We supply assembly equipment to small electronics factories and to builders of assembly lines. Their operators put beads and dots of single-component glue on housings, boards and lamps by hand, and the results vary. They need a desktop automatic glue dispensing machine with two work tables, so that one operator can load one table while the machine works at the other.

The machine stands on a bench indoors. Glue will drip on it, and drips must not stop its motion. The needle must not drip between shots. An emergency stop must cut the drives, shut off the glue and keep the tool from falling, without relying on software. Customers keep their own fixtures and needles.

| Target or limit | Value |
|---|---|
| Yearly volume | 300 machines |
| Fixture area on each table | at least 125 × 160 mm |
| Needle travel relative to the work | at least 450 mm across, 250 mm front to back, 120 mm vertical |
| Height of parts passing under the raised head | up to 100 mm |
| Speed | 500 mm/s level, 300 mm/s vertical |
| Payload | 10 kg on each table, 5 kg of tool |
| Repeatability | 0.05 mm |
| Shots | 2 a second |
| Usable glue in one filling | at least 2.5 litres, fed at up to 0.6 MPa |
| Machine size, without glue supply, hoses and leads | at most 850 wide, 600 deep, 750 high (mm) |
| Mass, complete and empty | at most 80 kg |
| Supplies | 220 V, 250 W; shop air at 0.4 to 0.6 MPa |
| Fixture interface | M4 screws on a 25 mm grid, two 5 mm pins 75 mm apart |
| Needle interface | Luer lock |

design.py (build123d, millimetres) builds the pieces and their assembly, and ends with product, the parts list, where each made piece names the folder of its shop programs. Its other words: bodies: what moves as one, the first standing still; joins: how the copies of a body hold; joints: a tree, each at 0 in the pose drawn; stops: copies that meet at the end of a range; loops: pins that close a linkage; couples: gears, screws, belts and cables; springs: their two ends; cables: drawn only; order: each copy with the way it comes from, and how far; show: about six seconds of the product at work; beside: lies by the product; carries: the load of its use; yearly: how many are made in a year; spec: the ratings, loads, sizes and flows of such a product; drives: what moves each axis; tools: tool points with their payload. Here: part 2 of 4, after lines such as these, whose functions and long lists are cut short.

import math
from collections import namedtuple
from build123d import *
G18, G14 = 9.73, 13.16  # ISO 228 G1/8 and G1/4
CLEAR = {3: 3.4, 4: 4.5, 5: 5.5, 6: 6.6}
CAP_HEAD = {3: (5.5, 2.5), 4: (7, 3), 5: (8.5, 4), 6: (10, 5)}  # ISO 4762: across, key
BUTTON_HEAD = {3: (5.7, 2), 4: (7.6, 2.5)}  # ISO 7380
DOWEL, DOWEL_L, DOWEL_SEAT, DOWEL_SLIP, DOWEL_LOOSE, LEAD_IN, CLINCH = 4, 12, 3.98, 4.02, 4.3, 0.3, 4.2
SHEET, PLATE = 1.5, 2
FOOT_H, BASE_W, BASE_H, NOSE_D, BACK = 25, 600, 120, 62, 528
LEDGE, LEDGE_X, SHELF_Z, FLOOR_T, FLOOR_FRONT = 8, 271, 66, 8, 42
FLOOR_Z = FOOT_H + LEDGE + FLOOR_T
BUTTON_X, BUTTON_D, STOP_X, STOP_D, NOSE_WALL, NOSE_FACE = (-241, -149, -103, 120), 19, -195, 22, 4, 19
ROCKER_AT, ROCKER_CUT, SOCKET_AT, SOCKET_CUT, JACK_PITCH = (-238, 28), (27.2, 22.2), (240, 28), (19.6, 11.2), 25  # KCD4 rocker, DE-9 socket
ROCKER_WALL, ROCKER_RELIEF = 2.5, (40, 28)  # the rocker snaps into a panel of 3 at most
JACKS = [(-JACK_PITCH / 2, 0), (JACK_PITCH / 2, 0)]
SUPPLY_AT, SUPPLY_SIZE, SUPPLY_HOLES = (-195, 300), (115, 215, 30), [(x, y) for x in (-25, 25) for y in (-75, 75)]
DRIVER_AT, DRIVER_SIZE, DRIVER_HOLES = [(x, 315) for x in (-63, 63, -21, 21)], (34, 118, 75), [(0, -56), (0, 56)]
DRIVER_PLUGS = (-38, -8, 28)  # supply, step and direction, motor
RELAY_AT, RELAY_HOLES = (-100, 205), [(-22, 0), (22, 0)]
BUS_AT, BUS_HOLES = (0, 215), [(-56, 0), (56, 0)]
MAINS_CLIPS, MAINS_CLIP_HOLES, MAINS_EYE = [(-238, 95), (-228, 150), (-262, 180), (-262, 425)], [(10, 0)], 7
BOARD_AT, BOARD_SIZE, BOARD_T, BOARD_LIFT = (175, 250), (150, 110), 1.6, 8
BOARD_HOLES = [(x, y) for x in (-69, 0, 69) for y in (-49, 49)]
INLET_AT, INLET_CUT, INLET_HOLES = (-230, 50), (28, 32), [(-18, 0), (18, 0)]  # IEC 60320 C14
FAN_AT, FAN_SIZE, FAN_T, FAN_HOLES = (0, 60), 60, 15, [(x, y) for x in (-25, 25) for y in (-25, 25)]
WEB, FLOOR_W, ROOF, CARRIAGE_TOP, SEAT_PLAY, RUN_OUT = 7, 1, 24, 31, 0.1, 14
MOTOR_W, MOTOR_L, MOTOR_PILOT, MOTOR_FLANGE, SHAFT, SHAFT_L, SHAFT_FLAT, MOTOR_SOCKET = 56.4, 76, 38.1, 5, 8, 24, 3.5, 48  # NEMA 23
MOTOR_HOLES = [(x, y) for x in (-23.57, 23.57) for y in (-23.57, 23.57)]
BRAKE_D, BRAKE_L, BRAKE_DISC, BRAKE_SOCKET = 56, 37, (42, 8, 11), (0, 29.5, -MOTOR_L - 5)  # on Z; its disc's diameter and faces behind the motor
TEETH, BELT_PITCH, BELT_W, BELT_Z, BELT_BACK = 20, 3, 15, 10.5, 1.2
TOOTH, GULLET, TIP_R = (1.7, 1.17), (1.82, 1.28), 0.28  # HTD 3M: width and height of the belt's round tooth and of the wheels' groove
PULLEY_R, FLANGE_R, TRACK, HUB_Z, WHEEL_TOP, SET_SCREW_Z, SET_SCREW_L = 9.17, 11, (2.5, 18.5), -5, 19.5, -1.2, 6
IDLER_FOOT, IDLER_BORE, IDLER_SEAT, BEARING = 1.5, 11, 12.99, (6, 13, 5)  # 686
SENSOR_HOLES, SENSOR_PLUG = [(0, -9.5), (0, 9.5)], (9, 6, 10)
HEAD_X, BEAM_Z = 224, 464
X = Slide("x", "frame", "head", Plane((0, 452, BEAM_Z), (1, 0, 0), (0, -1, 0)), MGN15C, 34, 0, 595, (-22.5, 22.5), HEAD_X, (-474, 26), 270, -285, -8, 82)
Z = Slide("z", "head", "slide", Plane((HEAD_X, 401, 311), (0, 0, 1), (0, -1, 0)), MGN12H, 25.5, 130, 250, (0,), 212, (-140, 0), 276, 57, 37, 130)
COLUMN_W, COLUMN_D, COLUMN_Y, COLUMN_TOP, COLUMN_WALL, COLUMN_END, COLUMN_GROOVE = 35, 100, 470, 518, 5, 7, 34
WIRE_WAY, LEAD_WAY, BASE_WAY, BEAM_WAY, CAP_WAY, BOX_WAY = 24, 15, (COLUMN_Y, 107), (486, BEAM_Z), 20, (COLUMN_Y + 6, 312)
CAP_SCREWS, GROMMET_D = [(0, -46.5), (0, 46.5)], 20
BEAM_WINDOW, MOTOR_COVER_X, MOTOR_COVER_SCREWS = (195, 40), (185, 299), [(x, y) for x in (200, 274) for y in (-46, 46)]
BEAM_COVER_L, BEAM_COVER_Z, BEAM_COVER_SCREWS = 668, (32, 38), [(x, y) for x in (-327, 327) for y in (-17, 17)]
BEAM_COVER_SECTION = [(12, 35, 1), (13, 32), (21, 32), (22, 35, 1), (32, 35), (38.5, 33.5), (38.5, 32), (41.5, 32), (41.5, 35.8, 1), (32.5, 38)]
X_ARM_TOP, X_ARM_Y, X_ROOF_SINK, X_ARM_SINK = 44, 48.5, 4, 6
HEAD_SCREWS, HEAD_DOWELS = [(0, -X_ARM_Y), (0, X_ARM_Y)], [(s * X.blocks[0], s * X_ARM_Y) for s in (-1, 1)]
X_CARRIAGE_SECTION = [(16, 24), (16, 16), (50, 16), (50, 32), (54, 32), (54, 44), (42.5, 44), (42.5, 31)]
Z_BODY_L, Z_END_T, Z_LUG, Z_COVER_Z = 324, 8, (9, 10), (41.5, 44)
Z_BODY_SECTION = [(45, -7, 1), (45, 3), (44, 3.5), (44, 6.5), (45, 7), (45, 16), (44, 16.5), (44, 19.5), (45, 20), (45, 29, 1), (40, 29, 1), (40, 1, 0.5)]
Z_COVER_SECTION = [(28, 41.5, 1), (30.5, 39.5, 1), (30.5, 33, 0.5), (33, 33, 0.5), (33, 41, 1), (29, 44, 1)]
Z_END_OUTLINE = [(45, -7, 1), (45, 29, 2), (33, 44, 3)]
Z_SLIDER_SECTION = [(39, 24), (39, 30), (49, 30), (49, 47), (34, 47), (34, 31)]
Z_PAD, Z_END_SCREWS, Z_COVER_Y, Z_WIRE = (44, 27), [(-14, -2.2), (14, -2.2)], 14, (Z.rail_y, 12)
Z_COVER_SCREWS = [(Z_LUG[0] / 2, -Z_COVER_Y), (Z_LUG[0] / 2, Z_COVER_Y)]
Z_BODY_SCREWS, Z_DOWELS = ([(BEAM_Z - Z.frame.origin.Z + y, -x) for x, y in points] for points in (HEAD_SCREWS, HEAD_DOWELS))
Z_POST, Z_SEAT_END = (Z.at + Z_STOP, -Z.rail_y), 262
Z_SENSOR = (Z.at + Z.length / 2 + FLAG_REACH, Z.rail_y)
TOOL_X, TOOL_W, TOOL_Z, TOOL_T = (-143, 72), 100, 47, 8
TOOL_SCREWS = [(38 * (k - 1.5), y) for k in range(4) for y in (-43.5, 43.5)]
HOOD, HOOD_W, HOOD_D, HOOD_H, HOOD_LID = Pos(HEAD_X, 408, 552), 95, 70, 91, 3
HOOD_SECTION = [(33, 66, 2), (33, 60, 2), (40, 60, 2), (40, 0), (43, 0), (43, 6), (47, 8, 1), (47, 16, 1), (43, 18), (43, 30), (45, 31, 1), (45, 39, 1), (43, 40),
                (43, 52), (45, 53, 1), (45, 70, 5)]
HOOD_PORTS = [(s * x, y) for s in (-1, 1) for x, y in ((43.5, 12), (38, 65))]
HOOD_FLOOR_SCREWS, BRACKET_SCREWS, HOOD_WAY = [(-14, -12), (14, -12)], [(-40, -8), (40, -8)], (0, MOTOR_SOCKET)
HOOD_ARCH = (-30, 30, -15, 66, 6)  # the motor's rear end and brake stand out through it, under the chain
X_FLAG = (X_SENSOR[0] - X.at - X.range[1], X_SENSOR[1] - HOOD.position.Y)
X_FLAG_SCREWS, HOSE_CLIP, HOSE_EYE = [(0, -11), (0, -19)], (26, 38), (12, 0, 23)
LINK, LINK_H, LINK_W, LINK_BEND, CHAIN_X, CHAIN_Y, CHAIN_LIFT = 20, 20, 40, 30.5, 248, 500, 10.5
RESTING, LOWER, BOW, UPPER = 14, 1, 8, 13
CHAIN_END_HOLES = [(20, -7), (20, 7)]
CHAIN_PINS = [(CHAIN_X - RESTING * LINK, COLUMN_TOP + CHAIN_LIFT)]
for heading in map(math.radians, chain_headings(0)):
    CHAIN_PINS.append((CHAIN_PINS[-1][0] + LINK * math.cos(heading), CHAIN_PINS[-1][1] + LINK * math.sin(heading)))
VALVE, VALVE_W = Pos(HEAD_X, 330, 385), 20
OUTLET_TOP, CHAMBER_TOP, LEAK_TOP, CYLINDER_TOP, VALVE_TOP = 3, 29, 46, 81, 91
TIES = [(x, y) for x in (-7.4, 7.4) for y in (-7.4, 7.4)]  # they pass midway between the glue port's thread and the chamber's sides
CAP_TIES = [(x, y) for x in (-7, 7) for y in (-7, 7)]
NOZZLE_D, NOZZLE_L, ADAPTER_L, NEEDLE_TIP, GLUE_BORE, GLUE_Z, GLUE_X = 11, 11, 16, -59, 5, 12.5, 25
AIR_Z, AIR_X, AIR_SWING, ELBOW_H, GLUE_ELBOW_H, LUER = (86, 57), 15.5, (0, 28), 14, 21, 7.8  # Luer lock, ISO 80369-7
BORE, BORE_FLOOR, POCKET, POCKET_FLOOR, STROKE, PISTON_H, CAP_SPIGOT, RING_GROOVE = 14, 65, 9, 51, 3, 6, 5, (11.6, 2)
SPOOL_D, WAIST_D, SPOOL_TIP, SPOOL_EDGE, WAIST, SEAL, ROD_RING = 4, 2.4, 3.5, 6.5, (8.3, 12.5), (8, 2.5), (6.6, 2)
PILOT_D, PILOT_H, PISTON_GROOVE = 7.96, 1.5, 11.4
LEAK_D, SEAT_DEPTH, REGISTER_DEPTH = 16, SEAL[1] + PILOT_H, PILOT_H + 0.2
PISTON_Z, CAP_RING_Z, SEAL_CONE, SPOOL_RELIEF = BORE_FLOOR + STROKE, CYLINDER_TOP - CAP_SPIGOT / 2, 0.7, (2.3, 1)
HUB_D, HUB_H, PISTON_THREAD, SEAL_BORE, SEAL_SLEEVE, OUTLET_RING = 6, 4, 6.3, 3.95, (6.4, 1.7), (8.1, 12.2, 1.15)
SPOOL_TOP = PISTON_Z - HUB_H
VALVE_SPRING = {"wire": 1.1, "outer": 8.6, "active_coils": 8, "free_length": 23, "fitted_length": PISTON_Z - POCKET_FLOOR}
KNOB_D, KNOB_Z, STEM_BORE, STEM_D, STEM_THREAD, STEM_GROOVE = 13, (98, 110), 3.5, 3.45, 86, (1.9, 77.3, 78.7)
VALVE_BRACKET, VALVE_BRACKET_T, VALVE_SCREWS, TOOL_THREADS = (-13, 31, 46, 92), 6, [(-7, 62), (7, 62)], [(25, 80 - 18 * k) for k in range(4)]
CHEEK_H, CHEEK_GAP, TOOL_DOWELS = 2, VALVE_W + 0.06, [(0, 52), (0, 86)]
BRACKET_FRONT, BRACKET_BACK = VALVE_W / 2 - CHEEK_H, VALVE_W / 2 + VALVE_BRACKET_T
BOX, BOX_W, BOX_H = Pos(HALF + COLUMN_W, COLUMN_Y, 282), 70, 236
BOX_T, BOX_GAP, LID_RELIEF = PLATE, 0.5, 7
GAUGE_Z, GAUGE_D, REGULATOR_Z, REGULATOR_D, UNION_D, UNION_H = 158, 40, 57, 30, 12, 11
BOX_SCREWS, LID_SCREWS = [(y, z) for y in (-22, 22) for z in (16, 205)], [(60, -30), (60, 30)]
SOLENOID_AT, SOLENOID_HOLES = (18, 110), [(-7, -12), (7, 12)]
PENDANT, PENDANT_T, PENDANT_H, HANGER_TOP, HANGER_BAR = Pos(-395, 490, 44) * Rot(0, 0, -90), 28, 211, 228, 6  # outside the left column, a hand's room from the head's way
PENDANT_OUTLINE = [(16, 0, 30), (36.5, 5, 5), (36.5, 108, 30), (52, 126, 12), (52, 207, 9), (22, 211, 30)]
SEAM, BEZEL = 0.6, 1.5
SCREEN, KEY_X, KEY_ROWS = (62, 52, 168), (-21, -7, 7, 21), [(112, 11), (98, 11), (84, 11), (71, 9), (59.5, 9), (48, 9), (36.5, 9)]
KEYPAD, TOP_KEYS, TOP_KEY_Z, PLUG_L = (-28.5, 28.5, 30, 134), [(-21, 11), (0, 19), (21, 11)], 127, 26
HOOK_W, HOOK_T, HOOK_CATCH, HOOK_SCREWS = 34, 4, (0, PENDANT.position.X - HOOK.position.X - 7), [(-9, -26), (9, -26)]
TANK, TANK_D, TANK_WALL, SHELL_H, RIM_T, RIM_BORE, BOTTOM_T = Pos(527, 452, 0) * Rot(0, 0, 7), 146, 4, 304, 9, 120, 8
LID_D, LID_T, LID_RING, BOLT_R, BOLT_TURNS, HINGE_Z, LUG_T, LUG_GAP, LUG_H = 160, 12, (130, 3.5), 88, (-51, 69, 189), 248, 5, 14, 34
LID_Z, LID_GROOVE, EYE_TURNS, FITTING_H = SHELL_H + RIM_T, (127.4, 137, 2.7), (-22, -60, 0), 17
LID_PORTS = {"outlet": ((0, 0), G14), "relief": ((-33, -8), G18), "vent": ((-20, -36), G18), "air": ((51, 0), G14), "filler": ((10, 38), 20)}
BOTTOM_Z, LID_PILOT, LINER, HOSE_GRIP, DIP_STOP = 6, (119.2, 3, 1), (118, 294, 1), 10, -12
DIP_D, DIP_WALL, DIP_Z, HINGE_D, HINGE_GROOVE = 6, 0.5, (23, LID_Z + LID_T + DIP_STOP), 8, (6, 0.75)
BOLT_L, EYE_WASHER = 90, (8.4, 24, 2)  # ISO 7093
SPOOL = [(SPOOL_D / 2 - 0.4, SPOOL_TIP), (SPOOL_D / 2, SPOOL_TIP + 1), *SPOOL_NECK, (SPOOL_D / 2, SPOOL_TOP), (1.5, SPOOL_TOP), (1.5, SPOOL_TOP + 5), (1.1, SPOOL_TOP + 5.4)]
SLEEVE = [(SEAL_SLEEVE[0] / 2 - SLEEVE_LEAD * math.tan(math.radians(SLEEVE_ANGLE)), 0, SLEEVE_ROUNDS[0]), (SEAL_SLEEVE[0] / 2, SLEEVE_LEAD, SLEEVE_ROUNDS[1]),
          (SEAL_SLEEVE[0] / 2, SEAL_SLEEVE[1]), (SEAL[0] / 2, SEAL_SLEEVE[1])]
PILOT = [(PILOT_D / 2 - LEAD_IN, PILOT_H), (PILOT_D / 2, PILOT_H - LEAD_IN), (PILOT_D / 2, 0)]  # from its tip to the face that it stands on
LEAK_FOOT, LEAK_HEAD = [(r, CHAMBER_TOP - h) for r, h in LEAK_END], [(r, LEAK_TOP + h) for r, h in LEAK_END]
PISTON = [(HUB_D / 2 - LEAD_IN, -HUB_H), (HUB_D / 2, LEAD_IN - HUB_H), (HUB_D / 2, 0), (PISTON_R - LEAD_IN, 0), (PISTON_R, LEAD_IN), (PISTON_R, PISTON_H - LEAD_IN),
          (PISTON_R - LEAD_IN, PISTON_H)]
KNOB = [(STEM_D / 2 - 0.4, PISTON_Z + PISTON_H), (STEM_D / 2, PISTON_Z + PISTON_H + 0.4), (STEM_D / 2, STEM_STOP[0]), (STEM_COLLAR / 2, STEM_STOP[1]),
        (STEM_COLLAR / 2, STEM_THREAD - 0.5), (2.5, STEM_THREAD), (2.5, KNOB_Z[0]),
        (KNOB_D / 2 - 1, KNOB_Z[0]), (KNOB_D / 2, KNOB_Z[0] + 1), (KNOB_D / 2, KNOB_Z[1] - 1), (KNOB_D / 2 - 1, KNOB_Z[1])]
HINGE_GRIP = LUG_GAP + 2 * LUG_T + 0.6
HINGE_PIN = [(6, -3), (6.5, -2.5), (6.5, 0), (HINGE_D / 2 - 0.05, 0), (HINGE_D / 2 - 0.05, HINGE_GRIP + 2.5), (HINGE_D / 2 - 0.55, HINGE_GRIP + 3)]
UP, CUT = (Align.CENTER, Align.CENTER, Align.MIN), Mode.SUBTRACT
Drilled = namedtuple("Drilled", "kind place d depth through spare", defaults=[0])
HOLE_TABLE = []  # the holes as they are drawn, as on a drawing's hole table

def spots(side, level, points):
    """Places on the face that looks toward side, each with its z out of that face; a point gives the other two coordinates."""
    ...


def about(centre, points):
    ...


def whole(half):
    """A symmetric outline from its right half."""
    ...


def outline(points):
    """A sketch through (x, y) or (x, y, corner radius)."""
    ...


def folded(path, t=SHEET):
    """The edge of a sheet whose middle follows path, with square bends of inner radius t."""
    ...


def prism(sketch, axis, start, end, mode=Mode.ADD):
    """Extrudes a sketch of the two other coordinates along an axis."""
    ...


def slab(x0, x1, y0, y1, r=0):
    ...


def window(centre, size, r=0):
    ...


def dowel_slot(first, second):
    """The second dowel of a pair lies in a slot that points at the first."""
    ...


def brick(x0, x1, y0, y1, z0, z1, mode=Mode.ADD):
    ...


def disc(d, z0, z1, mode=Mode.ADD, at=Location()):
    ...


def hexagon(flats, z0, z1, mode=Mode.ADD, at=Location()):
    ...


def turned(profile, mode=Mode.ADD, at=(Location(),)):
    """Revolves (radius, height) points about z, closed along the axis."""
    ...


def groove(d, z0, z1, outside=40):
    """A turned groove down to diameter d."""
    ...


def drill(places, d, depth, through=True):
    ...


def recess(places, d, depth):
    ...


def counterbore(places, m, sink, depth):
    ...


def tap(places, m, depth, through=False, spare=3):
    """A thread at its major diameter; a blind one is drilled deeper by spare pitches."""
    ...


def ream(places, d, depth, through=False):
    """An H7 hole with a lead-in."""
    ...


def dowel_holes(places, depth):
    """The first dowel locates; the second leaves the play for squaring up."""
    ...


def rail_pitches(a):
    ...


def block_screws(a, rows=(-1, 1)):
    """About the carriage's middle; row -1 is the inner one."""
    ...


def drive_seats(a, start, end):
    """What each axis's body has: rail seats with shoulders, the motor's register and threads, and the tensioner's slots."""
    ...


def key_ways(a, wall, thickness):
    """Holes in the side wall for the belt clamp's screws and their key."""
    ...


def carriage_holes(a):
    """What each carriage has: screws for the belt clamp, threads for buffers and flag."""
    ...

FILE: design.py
def make_beam_cover():
    with BuildPart() as p:
        prism(outline(whole(BEAM_COVER_SECTION)), "X", -BEAM_COVER_L / 2, BEAM_COVER_L / 2)
        drill(spots("+Z", BEAM_COVER_Z[1], BEAM_COVER_SCREWS), 5, BEAM_COVER_Z[1] - BEAM_COVER_Z[0])
    return p.part


def make_motor_cover():
    brim, crown = -SHEET / 2, -26
    with BuildPart() as p:
        prism(folded([(-53, brim), (-33, brim), (-33, crown), (33, crown), (33, brim), (53, brim)]), "X", 0, MOTOR_COVER_X[1] - MOTOR_COVER_X[0])
        drill(spots("-Z", -SHEET, about((-MOTOR_COVER_X[0], 0), MOTOR_COVER_SCREWS)), 4, SHEET)
    return p.part


def make_x_carriage():
    with BuildPart() as p:
        prism(outline(whole(X_CARRIAGE_SECTION)), "X", -X.length / 2, X.length / 2)
        counterbore(spots("+Z", CARRIAGE_TOP, block_screws(X, [-1])), 3, X_ROOF_SINK, CARRIAGE_TOP - X.guide.top)
        counterbore(spots("+Z", X_ARM_TOP, block_screws(X, [1])), 3, X_ARM_SINK, X_ARM_TOP - X.guide.top)
        carriage_holes(X)
        tap(spots("+Z", X_ARM_TOP, HEAD_SCREWS), 5, 9)
        ream(spots("+Z", X_ARM_TOP, HEAD_DOWELS), DOWEL_SEAT, 7)
    return p.part


# ======================================================================== head


def make_z_body():
    hood = HOOD.position.Z - Z.frame.origin.Z
    with BuildPart() as p:
        prism(outline(whole(Z_BODY_SECTION)), "X", 0, Z_BODY_L)
        drive_seats(Z, -RUN_OUT, Z_SEAT_END)
        key_ways(Z, Z_BODY_SECTION[0][0], 5)
        counterbore(spots("+Z", FLOOR_W, Z_BODY_SCREWS), 5, 3.5, WEB + FLOOR_W)
        dowel_holes(spots("-Z", -WEB, Z_DOWELS), WEB)
        tap(spots("+Z", FLOOR_W, [Z_POST]), 6, WEB + FLOOR_W, True)
        tap(spots("-Z", -WEB, about(Z_SENSOR, SENSOR_HOLES) + [(hood + z, x) for x, z in HOOD_FLOOR_SCREWS]), 3, WEB + FLOOR_W, True)
        tap(spots("-X", 0, Z_END_SCREWS) + spots("+X", Z_BODY_L, Z_END_SCREWS), 4, 8)
    return p.part


def make_z_end_plate():
    """Closes the Z body at either end; two lugs carry the cover."""
    with BuildPart() as p:
        prism(outline(whole(Z_END_OUTLINE)), "X", -Z_END_T, 0)
        for y in (-Z_COVER_Y, Z_COVER_Y):
            prism(window((y, Z_COVER_Z[0] - Z_LUG[1] / 2), (Z_LUG[1], Z_LUG[1]), 1), "X", 0, Z_LUG[0])
        counterbore(spots("-X", -Z_END_T, Z_END_SCREWS), 4, 4.5, Z_END_T)
        tap(spots("+Z", Z_COVER_Z[0], Z_COVER_SCREWS), 3, 6.5)
        tap(spots("-X", -Z_END_T, [(x, -WEB - y) for x, y in BRACKET_SCREWS]), 3, Z_END_T, True)
        drill(spots("-X", -Z_END_T, [(-Z_WIRE[0], Z_WIRE[1])]), LEAD_WAY, Z_END_T)
    return p.part


def make_z_cover():
    with BuildPart() as p:
        prism(outline(whole(Z_COVER_SECTION)), "X", 0.3, Z_BODY_L - 0.3)
        drill(spots("+Z", Z_COVER_Z[1], Z_COVER_SCREWS + [(Z_BODY_L - x, y) for x, y in Z_COVER_SCREWS]), 3.6, Z_COVER_Z[1] - Z_COVER_Z[0])
    return p.part


def make_z_slider():
    with BuildPart() as p:
        prism(outline(whole(Z_SLIDER_SECTION)), "X", -Z.length / 2, Z.length / 2)
        for y in (-Z.rail_y, Z.rail_y):
            prism(window((0, y), Z_PAD), "Z", Z.guide.top, ROOF)
        counterbore(spots("+Z", CARRIAGE_TOP, block_screws(Z, [-1])), 3, 5, CARRIAGE_TOP - Z.guide.top)
        counterbore(spots("+Z", TOOL_Z, block_screws(Z, [1])), 3, TOOL_Z - CARRIAGE_TOP + 5, TOOL_Z - Z.guide.top)
        carriage_holes(Z)
        tap(spots("+Z", TOOL_Z, TOOL_SCREWS), 4, 8)
    return p.part


def make_tool_plate():
    """Two dowels locate the tool; of its four threads the valve's bracket takes the upper two."""
    valve = VALVE.position.Z - Z.frame.origin.Z - Z.at
    with BuildPart() as p:
        prism(slab(*TOOL_X, -TOOL_W / 2, TOOL_W / 2, 4), "Z", 0, TOOL_T)
        counterbore(spots("+Z", TOOL_T, TOOL_SCREWS), 4, 4, TOOL_T)
        tap(spots("+Z", TOOL_T, [(valve + z, -x) for x, z in TOOL_THREADS]), 4, TOOL_T, True)
        ream(spots("+Z", TOOL_T, [(valve + z, -x) for x, z in TOOL_DOWELS]), DOWEL_SEAT, TOOL_T, True)
    return p.part


def make_motor_hood():
    with BuildPart() as p:
        prism(outline(whole(HOOD_SECTION)), "Z", 0, HOOD_H)
        prism(slab(*HOOD_ARCH), "Y", HOOD_SECTION[0][1], HOOD_D, CUT)
        tap(spots("-Z", 0, HOOD_PORTS) + spots("+Z", HOOD_H, HOOD_PORTS), 3, 8)
    return p.part


def make_hood_floor():
    with BuildPart() as p:
        prism(folded([(SHEET / 2, -18), (SHEET / 2, -SHEET / 2), (HOOD_D, -SHEET / 2)]), "X", -HOOD_W / 2, HOOD_W / 2)
        drill(spots("-Z", -SHEET, HOOD_PORTS), 3.6, SHEET)
        drill(spots("+Y", SHEET, HOOD_FLOOR_SCREWS), 4, SHEET)
        drill(spots("-Z", -SHEET, about(X_FLAG, X_FLAG_SCREWS)), CLINCH, SHEET)
    return p.part


def make_chain_bracket():
    """The hood's lid; its tongue carries the chain's moving end."""
    x, y = CHAIN_PINS[-1][0] - HEAD_X, CHAIN_Y - HOOD.position.Y
    with BuildPart() as p:
        prism(outline([(-HOOD_W / 2, -14, 3), (HOOD_W / 2, -14, 3), (HOOD_W / 2, HOOD_D, 5), (x + 34, HOOD_D, 3), (x + 34, y + LINK_W / 2, 3),
                       (x + 4, y + LINK_W / 2, 3), (x + 4, HOOD_D, 3), (-HOOD_W / 2, HOOD_D, 5)]), "Z", 0, HOOD_LID)
        drill(spots("+Z", HOOD_LID, HOOD_PORTS + BRACKET_SCREWS), 3.6, HOOD_LID)
        drill(spots("+Z", HOOD_LID, [HOOD_WAY]), GROMMET_D, HOOD_LID)
        prism(window((-Z_WIRE[0], -14), (LEAD_WAY + 3, 10), 4), "Z", 0, HOOD_LID, CUT)
        tap(spots("+Z", HOOD_LID, about((x, y), CHAIN_END_HOLES) + [HOSE_CLIP]), 3, HOOD_LID, True)
    return p.part


# ======================================================================== valve


def make_valve_bracket():
    """Its cheeks keep the valve upright. It stays on the valve, and comes off the tool plate's dowels with two screws from the front."""
    with BuildPart() as p:
        prism(slab(*VALVE_BRACKET, 2), "Y", BRACKET_FRONT, BRACKET_BACK)
        brick(-CHEEK_GAP / 2, CHEEK_GAP / 2, BRACKET_FRONT, VALVE_W / 2, *VALVE_BRACKET[2:], CUT)
        counterbore(spots("+Y", BRACKET_BACK, VALVE_SCREWS), 3, 3.2, VALVE_BRACKET_T)
        counterbore(spots("-Y", BRACKET_FRONT, TOOL_THREADS[:2]), 4, 4.5, BRACKET_BACK - BRACKET_FRONT)
        ream(spots("+Y", BRACKET_BACK, TOOL_DOWELS[:1]), DOWEL_SLIP, VALVE_BRACKET_T, True)
        prism(dowel_slot(*TOOL_DOWELS), "Y", VALVE_W / 2, BRACKET_BACK, CUT)
    return p.part


def valve_block(z0, z1):
    prism(window((0, 0), (VALVE_W, VALVE_W), 1), "Z", z0, z1)


def register(places, depth):
    """A bored seat with a lead-in, for the pilot of the next block."""
    HOLE_TABLE.extend(Drilled("bore", p, SEAL[0], depth, False) for p in places)
    turned([(SEAL[0] / 2, -depth), (SEAL[0] / 2, -LEAD_IN), (SEAL[0] / 2 + LEAD_IN, 0)], CUT, places)


def make_valve_outlet():
    """Its pilot centres it in the chamber and backs the lower lip seal."""
    inner, outer, depth = OUTLET_RING
    with BuildPart() as p:
        valve_block(0, OUTLET_TOP)
        turned([(NOZZLE_D / 2 - 0.5, -NOZZLE_L), (NOZZLE_D / 2, -NOZZLE_L + 0.5), (NOZZLE_D / 2, 0)])
        turned(PILOT, at=[Pos(0, 0, OUTLET_TOP)])
        disc(GLUE_BORE, -NOZZLE_L, OUTLET_TOP + PILOT_H, CUT)
        tap(spots("-Z", -NOZZLE_L, [(0, 0)]), 6, 6)
        groove(inner, OUTLET_TOP - depth, OUTLET_TOP, outer)
        drill(spots("+Z", OUTLET_TOP, TIES), CLEAR[3], OUTLET_TOP)
    return p.part


def make_valve_chamber():
    with BuildPart() as p:
        valve_block(OUTLET_TOP, CHAMBER_TOP)
        drill(spots("+Z", CHAMBER_TOP, [(0, 0)]), GLUE_BORE, CHAMBER_TOP - OUTLET_TOP)
        register(spots("+Z", CHAMBER_TOP, [(0, 0)]) + spots("-Z", OUTLET_TOP, [(0, 0)]), SEAT_DEPTH)
        drill(spots("+Z", CHAMBER_TOP, TIES), CLEAR[3], CHAMBER_TOP - OUTLET_TOP)
        tap(spots("+X", VALVE_W / 2, [(0, GLUE_Z)]), G18, 5.5)
    return p.part


def make_leak_check_body():
    """Round, between the tie screws; its two pilots keep chamber and cylinder in line."""
    with BuildPart() as p:
        turned(LEAK_FOOT + LEAK_HEAD[::-1])
        drill(spots("+Z", LEAK_TOP + PILOT_H, [(0, 0)]), SPOOL_D + 0.3, LEAK_TOP - CHAMBER_TOP + 2 * PILOT_H)
        drill(spots("-Y", -LEAK_D / 2, [(0, (CHAMBER_TOP + LEAK_TOP) / 2)]), 6, LEAK_D)  # a failed seal shows here
    return p.part


def make_valve_cylinder():
    with BuildPart() as p:
        valve_block(LEAK_TOP, CYLINDER_TOP)
        turned([(BORE / 2, BORE_FLOOR), (BORE / 2, CYLINDER_TOP - LEAD_IN), (BORE / 2 + LEAD_IN, CYLINDER_TOP)], CUT)
        recess(spots("+Z", BORE_FLOOR, [(0, 0)]), POCKET, BORE_FLOOR - POCKET_FLOOR)
        drill(spots("-Z", LEAK_TOP, [(0, 0)]), SPOOL_D + 0.2, POCKET_FLOOR - LEAK_TOP)
        recess(spots("-Z", LEAK_TOP, [(0, 0)]), ROD_RING[0], PILOT_H + ROD_RING[1])
        register(spots("-Z", LEAK_TOP, [(0, 0)]), REGISTER_DEPTH)
        tap(spots("-Z", LEAK_TOP, TIES) + spots("+Z", CYLINDER_TOP, CAP_TIES), 3, 6)
        tap(spots("+X", VALVE_W / 2, [(0, AIR_Z[1])]), 5, 4.5)
        tap(spots("+Y", VALVE_W / 2, VALVE_SCREWS), 3, 6, spare=2)
    return p.part


def make_valve_cap():
    foot = CYLINDER_TOP - CAP_SPIGOT
    with BuildPart() as p:
        valve_block(CYLINDER_TOP, VALVE_TOP)
        turned([(BORE / 2 - 0.35, foot), (BORE / 2 - 0.05, foot + LEAD_IN), (BORE / 2 - 0.05, CYLINDER_TOP)])
        groove(RING_GROOVE[0], CAP_RING_Z - RING_GROOVE[1] / 2, CAP_RING_Z + RING_GROOVE[1] / 2)
        for x, y in CAP_TIES:
            prism(window((1.5 * x, 1.5 * y), (13.2, 13.2), 3.1), "Z", VALVE_TOP - 3, VALVE_TOP, CUT)
        drill(spots("+Z", VALVE_TOP - 3, CAP_TIES), CLEAR[3], VALVE_TOP - 3 - CYLINDER_TOP)
        disc(STEM_BORE, foot, VALVE_TOP, CUT)
        tap(spots("+Z", VALVE_TOP, [(0, 0)]), 5, 7)
        tap(spots("+X", VALVE_W / 2, [(0, AIR_Z[0])]), 5, 4.3, spare=1.6)
        drill(spots("-Z", foot, [(4.2, 0)]), 1.5, AIR_Z[0] - foot, False)
    return p.part


def make_valve_piston():
    """Its blind thread takes the spool, with thread lock. Its ring and the rod seal are squeezed 13% and go in with pneumatic grease, NLGI 2."""
    with BuildPart() as p:
        turned(PISTON)
        groove(PISTON_GROOVE, (PISTON_H - RING_GROOVE[1]) / 2, (PISTON_H + RING_GROOVE[1]) / 2)
        tap(spots("-Z", -HUB_H, [(0, 0)]), 3, PISTON_THREAD, spare=2)
    return p.part


def make_valve_spool():
    """Its head comes back into the lower seal on a ground cone of 10 degrees."""
    with BuildPart() as p:
        turned(SPOOL)
        groove(SPOOL_RELIEF[0], SPOOL_TOP, SPOOL_TOP + SPOOL_RELIEF[1])
    return p.part


def make_lip_seal():
    """It is tight on the spool; an O-ring round its sleeve keeps it so, and seals it in its seat. The sleeve enters the greased ring on a rounded cone."""
    with BuildPart() as p:
        revolve(Plane.XZ * outline([(0, 0), *SLEEVE, (SEAL[0] / 2, SEAL[1]), (0, SEAL[1])]), Axis.Z)
        turned([(SEAL_BORE / 2, 0), (SEAL_BORE / 2, SEAL[1] - SEAL_CONE), (SEAL_BORE / 2 + SEAL_CONE, SEAL[1])], CUT)
    return p.part


def make_valve_spring():
    with BuildPart() as p:
        with BuildSketch():
            Circle(VALVE_SPRING["outer"] / 2)
            Circle(VALVE_SPRING["outer"] / 2 - VALVE_SPRING["wire"], mode=CUT)
        extrude(amount=VALVE_SPRING["fitted_length"])
    return p.part


def make_stroke_knob():
    """Its stem is the piston's upper stop, and so sets the suck-back. Screwed right in, its collar seats in the cap while the valve is still shut."""
    with BuildPart() as p:
        turned(KNOB)
        groove(*STEM_GROOVE)
    return p.part


# ======================================================================== air box and hook


def make_air_box():
    deep, y, zone = BOX_W - BOX_T, (COLUMN_D - BOX_T) / 2, 2 * BOX_T
    with BuildPart() as p:
        prism(folded([(deep, -y), (BOX_T / 2, -y), (BOX_T / 2, y), (deep, y)], BOX_T), "Z", zone + 1, BOX_H - zone - 1)
        prism(folded([(deep, BOX_T / 2), (BOX_T / 2, BOX_T / 2), (BOX_T / 2, BOX_H - BOX_T / 2), (deep, BOX_H - BOX_T / 2)], BOX_T),
              "Y", zone + 1 - COLUMN_D / 2, COLUMN_D / 2 - zone - 1)
        for s in (-1, 1):
            brick(zone + 1, deep, s * y - BOX_T / 2, s * y + BOX_T / 2, 0, BOX_H)
        for z in (0, BOX_H - BOX_T):
            brick(zone + 1, deep, BOX_T / 2 + BOX_GAP - y, y - BOX_T / 2 - BOX_GAP, z, z + BOX_T)
        drill(spots("-Y", -COLUMN_D / 2, [(BOX_W / 2, GAUGE_Z)]), GAUGE_D + 0.5, BOX_T)
        drill(spots("-Y", -COLUMN_D / 2, [(BOX_W / 2, REGULATOR_Z)]), REGULATOR_D + 0.5, BOX_T)
        drill(UNION_SPOTS, UNION_D + 0.4, BOX_T)
        drill(spots("+Z", BOX_H, LID_SCREWS) + spots("-Z", 0, LID_SCREWS), 4, BOX_T)
        drill(spots("+X", BOX_T, BOX_SCREWS + about(SOLENOID_AT, SOLENOID_HOLES)), CLEAR[4], BOX_T)
        drill(spots("+X", BOX_T, [(BOX_WAY[0] - COLUMN_Y, BOX_WAY[1] - BOX.position.Z)]), LEAD_WAY + 6, BOX_T)
    return p.part


def make_air_box_lid():
    """Its two tabs lie inside the box's top and bottom."""
    low, high, tab = 1.5 * BOX_T, BOX_H - 1.5 * BOX_T, COLUMN_D / 2 - 12
    with BuildPart() as p:
        brick(-BOX_T, 0, -COLUMN_D / 2, COLUMN_D / 2, 0, BOX_H)
        for z in (0, BOX_H - LID_RELIEF):
            brick(-BOX_T, 0, -tab - BOX_T, tab + BOX_T, z, z + LID_RELIEF, CUT)
        prism(folded([(-15, low), (-BOX_T / 2, low), (-BOX_T / 2, high), (-15, high)], BOX_T), "Y", -tab, tab)
        drill(spots("+Z", BOX_H - BOX_T, about((-BOX_W, 0), LID_SCREWS)) + spots("-Z", BOX_T, about((-BOX_W, 0), LID_SCREWS)), CLINCH, BOX_T)
    return p.part


def make_pendant_hook():
    """Its origin is where its arm leaves the column's outer face; a screw's head at the tip keeps the pendant on."""
    with BuildPart() as p:
        prism(folded([(-HOOK_T / 2, -40), (-HOOK_T / 2, -HOOK_T / 2), (HOOK_CATCH[1] - 6, -HOOK_T / 2)], HOOK_T), "X", -HOOK_W / 2, HOOK_W / 2)
        fillet(p.edges().filter_by(Axis.Z).group_by(Axis.Y)[0], 5)
        fillet(p.edges().filter_by(Axis.Y).group_by(Axis.Z)[0], 5)
        drill(spots("-Y", -HOOK_T, HOOK_SCREWS), 4.8, HOOK_T)
        tap(spots("+Z", 0, [HOOK_CATCH]), 3, HOOK_T, True)
    return p.part


# ======================================================================== pressure tank


def make_tank_shell():
    with BuildPart() as p:
        with BuildSketch():
            Circle(TANK_D / 2)
            Circle(TANK_D / 2 - TANK_WALL, mode=CUT)
        extrude(amount=SHELL_H)
    return p.part


def make_tank_bottom():
    """It is set back in the shell, for a 4 mm fillet weld from outside."""
    with BuildPart() as p:
        Cylinder(TANK_D / 2 - TANK_WALL - 0.2, BOTTOM_T, align=UP)
    return p.part


def make_tank_rim():
    """Faced and grooved after welding; the seal stays in it when the lid is lifted."""
    with BuildPart() as p:
        with BuildSketch():
            Circle(TANK_D / 2)
            Circle(RIM_BORE / 2, mode=CUT)
        extrude(amount=RIM_T)
        groove(LID_GROOVE[0], RIM_T - LID_GROOVE[2], RIM_T, LID_GROOVE[1])
    return p.part


def make_tank_lug():
    root = math.sqrt((TANK_D / 2) ** 2 - (LUG_GAP / 2) ** 2) - BOLT_R
    with BuildPart() as p:
        prism(outline([(root, -LUG_H / 2), (11, -LUG_H / 2, 6), (11, LUG_H / 2, 6), (root, LUG_H / 2)]), "Y", -LUG_T / 2, LUG_T / 2)
        drill(spots("+Y", LUG_T / 2, [(0, 0)]), HINGE_D + 0.3, LUG_T)
    return p.part


def make_hinge_pin():
    with BuildPart() as p:
        turned(HINGE_PIN)
        groove(HINGE_GROOVE[0], HINGE_GRIP, HINGE_GRIP + HINGE_GROOVE[1])  # DIN 6799
    return p.part


def lid_outline():
    with BuildSketch() as s:
        Circle(LID_D / 2)
        with PolarLocations(BOLT_R - 8, len(BOLT_TURNS), BOLT_TURNS[0]):
            RectangleRounded(40, 30, 5)
        fillet([v for v in s.vertices() if abs(math.hypot(v.X, v.Y) - LID_D / 2) < 1e-4 and abs(v.Y) > 1e-4], 10)
        with PolarLocations(BOLT_R + 10, len(BOLT_TURNS), BOLT_TURNS[0]):
            SlotCenterToCenter(20, 9, mode=CUT)
    return s.sketch


def make_tank_lid():
    """Its pilot centres it in the rim."""
    d, height, bevel = LID_PILOT
    with BuildPart() as p:
        prism(lid_outline(), "Z", 0, LID_T)
        turned([(d / 2 - bevel, -height), (d / 2, bevel - height), (d / 2, 0)])
        for centre, thread in LID_PORTS.values():
            tap(spots("+Z", LID_T, [centre]), thread, LID_T + height, True)
    return p.part


def make_dip_tube():
    with BuildPart() as p:
        with BuildSketch():
            Circle(DIP_D / 2)
            Circle(DIP_D / 2 - DIP_WALL, mode=CUT)
        extrude(amount=DIP_Z[1] - DIP_Z[0])
    return p.part

def make_controller_board():
    with BuildPart() as p:
        with BuildSketch():
            Rectangle(*BOARD_SIZE)
            with Locations(*BOARD_HOLES):
                Circle(1.7, mode=CUT)
        extrude(amount=BOARD_T)
    return p.part


# ======================================================================== bought parts


def cap_screw(m, length):
    across, key = CAP_HEAD[m]
    with BuildPart() as p:
        turned([(0.38 * m, -length), (m / 2, 0.12 * m - length), (m / 2, 0), (across / 2, 0), (across / 2, 0.9 * m), (0.45 * across, m)])
        hexagon(key, 0.45 * m, m, CUT)
    return p.part


def button_screw(m, length):
    across, key = BUTTON_HEAD[m]
    with BuildPart() as p:
        turned([(0.38 * m, -length), (m / 2, 0.12 * m - length), (m / 2, 0), (across / 2, 0), (across / 2, 0.08 * m), (0.45 * across, 0.22 * m), (0.42 * m, 0.55 * m)])
        hexagon(key, 0.15 * m, m, CUT)
    return p.part


def ring(bore, outside, height):
    with BuildPart() as p:
        disc(outside, 0, height)
        disc(bore, 0, height, CUT)
    return p.part


def nut(bore, flats, height):
    with BuildPart() as p:
        hexagon(flats, 0, height)
        disc(bore, 0, height, CUT)
    return p.part


def o_ring(bore, cord):
    with BuildPart() as p:
        Torus((bore + cord) / 2, cord / 2)
    return p.part


def e_clip(bore, outside):
    with BuildPart() as p:
        add(ring(bore, outside, 0.7))
        brick(0, outside, -0.4 * bore, 0.4 * bore, 0, 0.7, CUT)
    return p.part


def standoff(height, stud):
    with BuildPart() as p:
        hexagon(4.8, 0, height)
        disc(3, -stud, 0)
        disc(3, 0.8, height, CUT)
    return p.part


def make_clinch_nut():
    with BuildPart() as p:
        turned([(CLINCH / 2, -0.9), (CLINCH / 2, 0), (3.15, 0), (3.15, 1.5)])
        disc(3, -0.9, 1.5, CUT)
    return p.part


def make_set_screw():
    with BuildPart() as p:
        turned([(1.55, -SET_SCREW_L), (2, 0.5 - SET_SCREW_L), (2, 0)])
        hexagon(2, -2, 0, CUT)
    return p.part


def make_dowel():
    with BuildPart() as p:
        turned([(DOWEL / 2 - 0.4, 0), (DOWEL / 2, 0.4), (DOWEL / 2, DOWEL_L - 0.4), (DOWEL / 2 - 0.4, DOWEL_L)])
    return p.part


def make_foot():
    with BuildPart() as p:
        turned([(20, 0), (22, 2), (22, 12), (10, 18), (5, 18), (5, FLOOR_Z)])
        hexagon(17, FOOT_H, FOOT_H + LEDGE)
    return p.part


def rail_section(g, play=0):
    y, top = g.width / 2 + play, g.height
    return outline(whole([(y, 0), (y, top - 4 + play), (y - 1, top - 3.2 + play), (y - 1, top - 2.3 - play), (y, top - 1.5 - play), (y, top + play)]))


def rail(a):
    with BuildPart() as p:
        prism(rail_section(a.guide), "X", -a.rail_l / 2, a.rail_l / 2)
        with Locations(*[(x, 0, a.guide.height) for x in rail_pitches(a)]):
            CounterBoreHole(1.75, 3, 4.5)
    return p.part


def guide_block(g):
    with BuildPart() as p:
        brick(-g.block_l / 2, g.block_l / 2, 0.5 - g.block_w / 2, g.block_w / 2 - 0.5, g.height - 5, g.top - 0.5)
        brick(6 - g.block_l / 2, g.block_l / 2 - 6, -g.block_w / 2, g.block_w / 2, g.height - 5, g.top)
        prism(rail_section(g, 0.03), "X", -g.block_l, g.block_l, CUT)
        with Locations((0, 0, g.top)), GridLocations(*g.holes, 2, 2):
            Hole(1.5, g.thread)
    return p.part


def motor(rear_shaft=False):
    """A NEMA 23 stepper's case, with its face on z = 0 and its socket toward -x."""
    half = MOTOR_W / 2
    with BuildPart() as p:
        prism(window((0, 0), (MOTOR_W, MOTOR_W), 4), "Z", -MOTOR_L, 0)
        for x, y in MOTOR_HOLES:
            prism(window((1.25 * x, 1.25 * y), (21, 21), 4), "Z", -MOTOR_L, -MOTOR_FLANGE, CUT)
        turned([(MOTOR_PILOT / 2, 0), (MOTOR_PILOT / 2, 1.6 - LEAD_IN), (MOTOR_PILOT / 2 - LEAD_IN, 1.6)])
        brick(-half - 5, -half, -8, 8, -MOTOR_SOCKET - 4, -MOTOR_SOCKET + 4)
        with Locations(*MOTOR_HOLES):
            Hole(2.5)
        disc(SHAFT + 0.1, (0 if rear_shaft else 3) - MOTOR_L, 2, CUT)
        disc(35.4, 11.9 - MOTOR_L, -11.9, CUT)
    return p.part


def rotor(braked=False):
    d, near, far = BRAKE_DISC
    with BuildPart() as p:
        turned([(SHAFT / 2, (-far if braked else 4) - MOTOR_L), (SHAFT / 2, SHAFT_L - 0.5), (SHAFT / 2 - 0.5, SHAFT_L)])
        disc(35, 12 - MOTOR_L, -12)
        if braked:
            disc(d, -MOTOR_L - far, -MOTOR_L - near)
        brick(SHAFT_FLAT, SHAFT, -SHAFT, SHAFT, 3, SHAFT_L, CUT)
    return p.part


def make_z_brake():
    """Springs clamp the disc on the motor's rear shaft unless the coil is fed."""
    (d, near, far), (x, y, z) = BRAKE_DISC, BRAKE_SOCKET
    with BuildPart() as p:
        turned([(BRAKE_D / 2 - 1, -MOTOR_L - BRAKE_L), (BRAKE_D / 2, 1 - MOTOR_L - BRAKE_L), (BRAKE_D / 2, -MOTOR_L)])
        brick(x - 4, x + 4, 0, y, z - 3, z + 3)
        disc(SHAFT + 0.5, -MOTOR_L - far, -MOTOR_L, CUT)
        disc(d + 1, -MOTOR_L - far - 0.2, -MOTOR_L - near + 0.2, CUT)
    return p.part


def toothed_wheel(foot):
    """Twenty round grooves with rounded tips, between two flanges."""
    width, depth = GULLET
    with BuildSketch() as s:
        Circle(PULLEY_R)
        with PolarLocations(PULLEY_R, TEETH):
            SlotOverall(2 * depth, width, mode=CUT)
        fillet([v for v in s.vertices() if abs(math.hypot(v.X, v.Y) - PULLEY_R) < 1e-4], TIP_R)
    prism(s.sketch, "Z", *TRACK)
    disc(2 * FLANGE_R, foot, TRACK[0])
    disc(2 * FLANGE_R, TRACK[1], WHEEL_TOP)


def make_pulley():
    with BuildPart() as p:
        toothed_wheel(HUB_Z)
        turned([(SHAFT / 2 + LEAD_IN, HUB_Z), (SHAFT / 2, HUB_Z + LEAD_IN), (SHAFT / 2, WHEEL_TOP)], CUT)
        for side in ("+X", "+Y"):
            disc(4, 0, FLANGE_R, CUT, *spots(side, 0, [(0, SET_SCREW_Z)]))
    return p.part


def make_idler():
    seat, width = IDLER_SEAT / 2, BEARING[2]
    with BuildPart() as p:
        toothed_wheel(IDLER_FOOT)
        turned([(seat + LEAD_IN, IDLER_FOOT), (seat, IDLER_FOOT + LEAD_IN), (seat, IDLER_FOOT + width), (IDLER_BORE / 2, IDLER_FOOT + width),
                (IDLER_BORE / 2, WHEEL_TOP - width), (seat, WHEEL_TOP - width), (seat, WHEEL_TOP - LEAD_IN), (seat + LEAD_IN, WHEEL_TOP)], CUT)
    return p.part


def belt(a):
    """An endless belt; the origin is on the motor's axis."""
    span, (width, high) = a.motor - a.idler, TOOTH
    count, gap = round(span / BELT_PITCH), 360 / TEETH
    teeth = [(-k * BELT_PITCH, 90) for k in range(count)] + [(-span, 90 + k * gap) for k in range(TEETH // 2)]
    teeth += [(-span - x, turn + 180) for x, turn in teeth]
    tooth = [(PULLEY_R, -width / 2), (PULLEY_R - high, 0), (PULLEY_R, width / 2)]
    arcs = [[Vector(x, 0) + Vector(corner).rotate(Axis.Z, turn) for corner in tooth] for x, turn in teeth]
    edges = [edge for arc, after in zip(arcs, [*arcs[1:], arcs[0]]) for edge in (Edge.make_three_point_arc(*arc), Edge.make_line(arc[-1], after[0]))]
    with BuildPart() as p:
        with BuildSketch(Plane.XY.offset(BELT_Z - BELT_W / 2)):
            with Locations((-span / 2, 0)):
                SlotCenterToCenter(span, 2 * (PULLEY_R + BELT_BACK))
            add(Face(Wire(edges)), mode=CUT)
        extrude(amount=BELT_W)
    return p.part


def buffer(b):
    with BuildPart() as p:
        turned([(b.thread / 2, -b.stud), (b.thread / 2, 0), (b.d / 2, 0), (b.d / 2, b.height - 0.5), (b.d / 2 - 0.5, b.height)])
    return p.part


def make_home_switch():
    with BuildPart() as p:
        prism(window((0, 0), (7, 26), 2), "Z", 0, 2.5)
        brick(-3.5, 3.5, -6.4, 6.4, 0, 14)
        brick(-4, 4, -2.5, 2.5, 5, 14, CUT)
        brick(3.5, SENSOR_PLUG[0], SENSOR_PLUG[1] - 2.5, SENSOR_PLUG[1] + 2.5, SENSOR_PLUG[2] - 4, 14)
        with Locations(*SENSOR_HOLES):
            Hole(1.7)
    return p.part


def chain_cheeks(x, way, y0, y1, reach):
    """A pair of side plates, round about the pin at x and running on toward way."""
    with BuildSketch() as s:
        with Locations((x, 0)):
            Circle(LINK_H / 2)
        add(slab(x, x + way * reach, -LINK_H / 2, LINK_H / 2))
        if reach < LINK:
            with Locations((x + way * LINK, 0)):
                Circle(LINK_H / 2 + 0.3, mode=CUT)
    prism(s.sketch, "Y", y0, y1)
    prism(s.sketch, "Y", -y1, -y0)


def chain_eyes(reach):
    chain_cheeks(0, 1, 17.6, LINK_W / 2, reach)
    disc(5.2, -LINK_W, LINK_W, CUT, Rot(90, 0, 0))
    for turn in (-90, 90):
        disc(13, LINK_W / 2 - 0.5, LINK_W / 2, CUT, Rot(turn, 0, 0))


def chain_pins(x, reach):
    chain_cheeks(x, -1, 15, 17.4, reach)
    for turn in (-90, 90):
        disc(5, 17, LINK_W / 2 - 0.6, at=Pos(x, 0, 0) * Rot(turn, 0, 0))


def make_chain_link():
    with BuildPart() as p:
        chain_eyes(14)
        chain_pins(LINK, 14)
        for s in (-1, 1):
            brick(7.2, 12.8, -LINK_W / 2, LINK_W / 2, s * 7.5, s * LINK_H / 2)
    return p.part


def make_chain_fixed_end():
    """The end bracket, with the links that never leave the beam."""
    link = make_chain_link()
    with BuildPart() as p:
        chain_pins(0, 28)
        brick(-28, -11, -LINK_W / 2, LINK_W / 2, -CHAIN_LIFT, -7.5)
        with Locations(*[(-x, y) for x, y in CHAIN_END_HOLES]):
            Hole(1.7)
        for k in range(RESTING):
            add(Pos(k * LINK, 0, 0) * link)
            for turn in (-90, 90):
                disc(7, 17, 18, at=Pos(k * LINK, 0, 0) * Rot(turn, 0, 0))
    return p.part


def make_chain_moving_end():
    with BuildPart() as p:
        chain_eyes(28)
        brick(11, 28, -LINK_W / 2, LINK_W / 2, 7.5, HOOD.position.Z + HOOD_H - CHAIN_PINS[-1][1])
        with Locations(*CHAIN_END_HOLES):
            Hole(1.7)
    return p.part


def grommet(d, wall):
    r = d / 2
    with BuildPart() as p:
        turned([(r, -1.5), (r + 0.6, 0), (r, 0), (r, wall), (r + 2, wall), (r + 1.5, wall + 1.5)])
        disc(d - 3, -2, wall + 2, CUT)
    return p.part


def make_hose_clip():
    """The hose runs along y through its eye."""
    (x, _, z), eye = HOSE_EYE, Pos(HOSE_EYE) * Rot(90, 0, 0)
    with BuildPart() as p:
        brick(-5, x + 3, -5, 5, 0, 3)
        brick(x - 3, x + 3, -4, 4, 0, z - 7.5)
        disc(17, -2, 2, at=eye)
        disc(14, -2, 2, CUT, eye)
        disc(CLEAR[3], 0, 3, CUT)
    return p.part


def make_power_supply():
    w, d, h = SUPPLY_SIZE
    with BuildPart() as p:
        Box(w, d, h, align=UP)
        brick(-w / 2 + 2, w / 2 - 2, -d / 2, -d / 2 + 16, 8, h, CUT)
        with Locations((0, -d / 2 + 7, 8)), GridLocations(9.5, 0, 9, 1):
            Box(8, 14, 14, align=UP)
        brick(-44, 44, -d / 2, -d / 2 + 16, 22, 23.5)
        disc(58, h - 1, h, CUT, Pos(15, 50, 0))
        with Locations(*SUPPLY_HOLES):
            Hole(2, 5)
    return p.part


def make_stepper_driver():
    w, d, h = DRIVER_SIZE
    with BuildPart() as p:
        Box(w, d, 3, align=UP)
        Box(w, d - 18, h - 10, align=UP)
        with Locations((w / 2, 0, 3)), GridLocations(0, 10, 1, 9):
            Box(12, 6, h, align=UP, mode=CUT)
        for y, length in zip(DRIVER_PLUGS, (14, 24, 24)):
            brick(-6, 6, y - length / 2, y + length / 2, h - 10, h)
        with Locations(*DRIVER_HOLES):
            Hole(CLEAR[4] / 2)
    return p.part


def make_stop_relay():
    with BuildPart() as p:
        Box(54, 14, 3, align=UP)
        Box(32, 36, 28, align=UP)
        with Locations(*RELAY_HOLES):
            Hole(CLEAR[4] / 2)
    return p.part


def holder(length, holes):
    with BuildPart() as p:
        Box(length + 20, 12, 3, align=UP)
        Box(length, 12, 20, align=UP)
        with Locations(*holes):
            Hole(CLEAR[4] / 2)
    return p.part


def make_mains_clip():
    """The cores run along y through its eye."""
    eye = Pos(0, 0, MAINS_EYE) * Rot(90, 0, 0)
    with BuildPart() as p:
        brick(-4, 15, -5, 5, 0, 3)
        disc(MAINS_EYE + 4, -5, 5, at=eye)
        disc(MAINS_EYE, -5, 5, CUT, eye)
        with Locations(*MAINS_CLIP_HOLES):
            Hole(CLEAR[4] / 2)
    return p.part


def make_terminal_block():
    with BuildPart() as p:
        Box(122, 22, 3, align=UP)
        Box(102, 22, 20, align=UP)
        with Locations((0, 0, 18)), GridLocations(10, 0, 10, 1):
            Box(8, 22, 2, align=UP, mode=CUT)
        with Locations(*BUS_HOLES):
            Hole(CLEAR[4] / 2)
    return p.part


def make_mains_inlet():
    with BuildPart() as p:
        prism(window((0, 0), (44, 36), 5), "Z", 0, 3)
        prism(window((0, 0), (INLET_CUT[0] - 0.6, INLET_CUT[1] - 0.6), 1.5), "Z", -45, 0)
        prism(outline(whole([(12, -12), (12, 0), (8, 4)])), "Z", -14, 3, CUT)
        with Locations((-7, -6, -14), (7, -6, -14), (0, -2, -14)):
            Box(2, 4, 14, align=UP)
        with Locations(*INLET_HOLES):
            Hole(1.7)
    return p.part


def make_fan():
    with BuildPart() as p:
        prism(window((0, 0), (FAN_SIZE, FAN_SIZE), 4), "Z", 0, FAN_T)
        disc(FAN_SIZE - 3, 0, FAN_T, CUT)
        disc(26, 1, FAN_T)
        with Locations((0, 0, FAN_T / 2)), PolarLocations(20.5, 7):
            Box(17.5, 1, 12, rotation=(35, 0, 0))
        with Locations(*FAN_HOLES):
            Hole(1.8)
    return p.part


def make_push_button():
    with BuildPart() as p:
        turned([(7, -30), (7, -20), (BUTTON_D / 2, -20), (BUTTON_D / 2, 0), (11, 0), (11, 1), (9, 2.5), (7.6, 2.5), (7.6, 1), (7.2, 1), (7.2, 2.8), (5, 3.2)])
    return p.part


def make_stop_button():
    with BuildPart() as p:
        turned([(9, -42), (9, -18), (STOP_D / 2, -18), (STOP_D / 2, 0), (12.5, 0), (12.5, 8), (10.5, 9), (10.5, 12), (15.5, 13), (16, 14), (16, 19), (14.5, 21.5),
                (10, 23.3), (4, 24)])
    return p.part


def make_rocker_switch():
    with BuildPart() as p:
        prism(window((0, 0), (31, 26), 1.5), "Z", 0, 2.5)
        prism(window((0, 0), (ROCKER_CUT[0] - 0.4, ROCKER_CUT[1] - 0.4), 0.5), "Z", -22, 0)
        prism(outline(whole([(13, -10), (14.2, -ROCKER_WALL - 0.1), (13, -ROCKER_WALL - 0.1)])), "Y", -4, 4)
        brick(-11, 11, -9, 9, 0, 2.5, CUT)
    return p.part


def make_switch_boot():
    """It is stretched over the rocker's body and covers its terminals."""
    w, h = ROCKER_CUT
    with BuildPart() as p:
        prism(window((0, 0), (w + 2, h + 2), 2), "Z", -36, -12)
        prism(window((0, 0), (w - 1.8, h - 1.6), 0.5), "Z", -35, -12, CUT)
        prism(window((0, 0), (19, 16), 1), "Z", -36, -35, CUT)
    return p.part


def make_rocker():
    with BuildPart() as p:
        prism(outline([(-11, 0), (11, 0), (11, 7), (0, 4), (-11, 3.5)]), "Y", -9, 9)
    return p.part


def d_shell(grow):
    """DE-9, IEC 60807."""
    return outline(whole([(7.2 + grow, -4 - grow, 2), (8.4 + grow, 4 + grow, 2)]))


def make_pendant_socket():
    with BuildPart() as p:
        prism(window((0, 0), (31, 12.6), 1), "Z", 0, 1)
        prism(window((0, 0), (SOCKET_CUT[0] - 0.4, SOCKET_CUT[1] - 0.4), 2.5), "Z", -9, 0)
        prism(d_shell(0), "Z", 1, 6)
        with Locations(*JACKS):
            Hole(1.6)
    return p.part


def make_pendant_plug():
    with BuildPart() as p:
        prism(outline(whole([(16, 0), (16, 13, 1.5), (9, 14), (6, 20, 1)])), "Y", -7.5, 7.5)
        turned([(4.6, 20), (3.6, PLUG_L)])
        turned([(1.5, -3.5), (1.5, 12), (2.8, 12), (2.8, 29), (2.2, 30)], at=spots("+Z", 0, JACKS))
        prism(d_shell(0.6), "Z", -4.5, 0)
        prism(d_shell(0.1), "Z", -4.5, 0, CUT)
    return p.part


def make_pendant():
    """Two shells with a seam between them; the front one has a bevelled bezel, a sunk field for the keys and a sloping chin."""
    shell, front = outline(whole(PENDANT_OUTLINE)), -PENDANT_T / 2
    with BuildSketch() as seam:
        offset(shell, 1)
        offset(shell, -SEAM, mode=CUT)
    with BuildPart() as p:
        prism(shell, "Y", front, -front)
        fillet([e for f in p.faces().filter_by(Axis.Y) for e in f.edges()], 4.5)
        prism(seam.sketch, "Y", 4, 4 + SEAM, CUT)
        prism(outline([(front - 1, -1), (front + 3, -1), (front - 1, 31)]), "X", -60, 60, CUT)
        prism(slab(*KEYPAD, 3), "Y", front, front + SEAM, CUT)
        loft([Plane.XZ.offset(-front - k * BEZEL) * window((0, SCREEN[2]), [size + 2 * BEZEL * (1 - k) for size in SCREEN[:2]]) for k in (0, 1)], mode=CUT)
        prism(window((0, SCREEN[2]), SCREEN, 1), "Y", -PENDANT_T / 2, 3 - PENDANT_T / 2, CUT)
        add(make_pendant_keypad(), mode=CUT)
        prism(d_shell(0.7), "Z", 0, 5, CUT)
        prism(d_shell(0), "Z", 0, 5)
        with Locations(*JACKS):
            Hole(1.5, 4.5)
        add(make_pendant_hanger(), mode=CUT)
    return p.part


def make_pendant_screen():
    with BuildPart() as p:
        prism(window((0, SCREEN[2]), SCREEN, 1), "Y", 1.5 - PENDANT_T / 2, 3 - PENDANT_T / 2)
    return p.part


def make_pendant_keypad():
    """A rubber mat behind the shell, whose keys stand through it."""
    with BuildPart() as p:
        prism(slab(*KEYPAD, 2), "Y", 2 - PENDANT_T / 2, 3 - PENDANT_T / 2)
        with BuildSketch(Plane.XZ.offset(PENDANT_T / 2 - 2)):
            for z, height in KEY_ROWS:
                with Locations(*[(x, z) for x in KEY_X]):
                    RectangleRounded(11, height, 2)
            for x, width in TOP_KEYS:
                with Locations((x, TOP_KEY_Z)):
                    RectangleRounded(width, 10, 2)
        extrude(amount=3.5)
    return p.part


def make_pendant_hanger():
    foot, under = PENDANT_H - 8, HANGER_TOP - HANGER_BAR
    with BuildPart() as p:
        prism(outline(whole([(21.5, under, 4), (25, foot), (31, foot), (26.5, HANGER_TOP, 8)])), "Y", -HANGER_BAR / 2, HANGER_BAR / 2)
        prism(outline(whole([(9, under), (6, under + 2, 2)])), "Y", -HANGER_BAR / 2, HANGER_BAR / 2, CUT)
    return p.part


def dial(z):
    """A gauge's face on z: engraved ticks over 270 degrees, and the hand."""
    with Locations((0, 0, z)):
        with PolarLocations(15, 11, -45, 297):
            Box(3.5, 0.7, 0.6, mode=CUT)
        Cylinder(2, 1.2, align=UP)
        with Locations(Rot(0, 0, -42) * Pos(4, 0, 0)):
            Box(20, 1.2, 1, align=UP)


def make_air_gauge():
    with BuildPart() as p:
        turned([(5, -34), (5, -22), (GAUGE_D / 2, -22), (GAUGE_D / 2, 0), (22, 0), (22, 3), (20.5, 5), (18.5, 5), (17.5, 2), (18.5, 2), (18.5, 0)])
    return p.part


def make_gauge_dial():
    with BuildPart() as p:
        disc(37, 0, 2)
        dial(2)
    return p.part


def flutes(d, z0, z1, count, at=Location()):
    with Locations(at * Pos(0, 0, z0)), PolarLocations(d / 2 + 0.02 * d, count):
        Cylinder(0.055 * d, z1 - z0, align=UP, mode=CUT)


def make_air_regulator():
    with BuildPart() as p:
        prism(window((0, 0), (40, 40), 5), "Z", -53, -BOX_T)
        turned([(REGULATOR_D / 2, -BOX_T), (REGULATOR_D / 2, 7), (13.5, 7), (13, 22), (11.5, 24), (8, 24), (8, 23.4)])
        flutes(26.5, 9, 24, 16)
    return p.part


def make_regulator_nut():
    with BuildPart() as p:
        add(ring(REGULATOR_D, 38, 6))
        flutes(38, 0, 6, 12)
    return p.part


def make_solenoid_valve():
    with BuildPart() as p:
        brick(0, 18, -13.5, 13.5, -22, 33)
        brick(1, 17, -11, 11, -52, -22)
        turned([(1.7, -18), (1.7, 0)], CUT, spots("+X", 18, SOLENOID_HOLES))
    return p.part


def make_bulkhead_union():
    with BuildPart() as p:
        turned([(5, -18), (5, -14), (UNION_D / 2, -14), (UNION_D / 2, 7), (4.5, 7), (4.5, 9.5), (6, 9.5), (6, UNION_H)])
        hexagon(14, 0, 4)
        disc(4, -18, UNION_H, CUT)
    return p.part


def make_air_elbow():
    """M5 swivel elbow for 6 mm tube; its stud points to -x and its mouth up."""
    x, side = AIR_X - VALVE_W / 2, Rot(0, 90, 0)
    with BuildPart() as p:
        disc(5, -3, 0, at=side)
        disc(8, 0, x, at=side)
        turned([(3.5, -5), (4.8, -4.5), (4.8, 11), (3.8, 11), (3.8, 12.5), (4.8, 12.5), (4.8, ELBOW_H)], at=[Pos(x, 0, 0)])
        disc(2.5, -3, x, CUT, side)
        disc(4, -2, ELBOW_H, CUT, Pos(x, 0, 0))
    return p.part


def make_glue_elbow():
    x, side = GLUE_X - VALVE_W / 2, Rot(0, 90, 0)
    with BuildPart() as p:
        disc(G18, -5, 0, at=side)
        hexagon(13, 0, 5, at=side)
        disc(12, 5, x, at=side)
        turned([(6, -9), (8.5, -7), (8.5, 7), (5.5, 8), (5.5, 9), (7, 9), (7, GLUE_ELBOW_H - 1), (6, GLUE_ELBOW_H)], at=[Pos(x, 0, 0)])
        flutes(14, 9, GLUE_ELBOW_H, 10, Pos(x, 0, 0))
        disc(5, -5, x, CUT, side)
        disc(6, -3.5, GLUE_ELBOW_H, CUT, Pos(x, 0, 0))
    return p.part


def make_needle_adapter():
    with BuildPart() as p:
        turned([(5, -ADAPTER_L), (6, 1 - ADAPTER_L), (6, -2), (4.5, -1), (4.5, 0), (3, 0), (3, 5)])
        flutes(12, -ADAPTER_L, -1, 14)
        disc(LUER, -ADAPTER_L, 5 - ADAPTER_L, CUT)
        disc(2.5, -ADAPTER_L, 5, CUT)
    return p.part


def make_needle():
    tip = NEEDLE_TIP + NOZZLE_L + ADAPTER_L
    with BuildPart() as p:
        turned([(0.8, tip), (0.8, -8), (1.6, -8), (LUER / 2, -1), (LUER / 2, 5)])
        turned([(0.6, tip), (0.6, -6), (1.25, 0), (1.25, 5)], CUT)
    return p.part


def make_swing_bolt():
    with BuildPart() as p:
        disc(18, -4.5, 4.5, at=Rot(90, 0, 0))
        disc(8, 0, BOLT_L)
        disc(HINGE_D, -5, 5, CUT, Rot(90, 0, 0))
    return p.part


def make_eye_nut():
    with BuildPart() as p:
        with Locations((0, 0, 25)):
            Torus(13.5, 3.5, rotation=(90, 0, 0))
        turned([(10, 0), (10, 4), (7.5, 12.5)])
        disc(8, 0, 18, CUT)
    return p.part
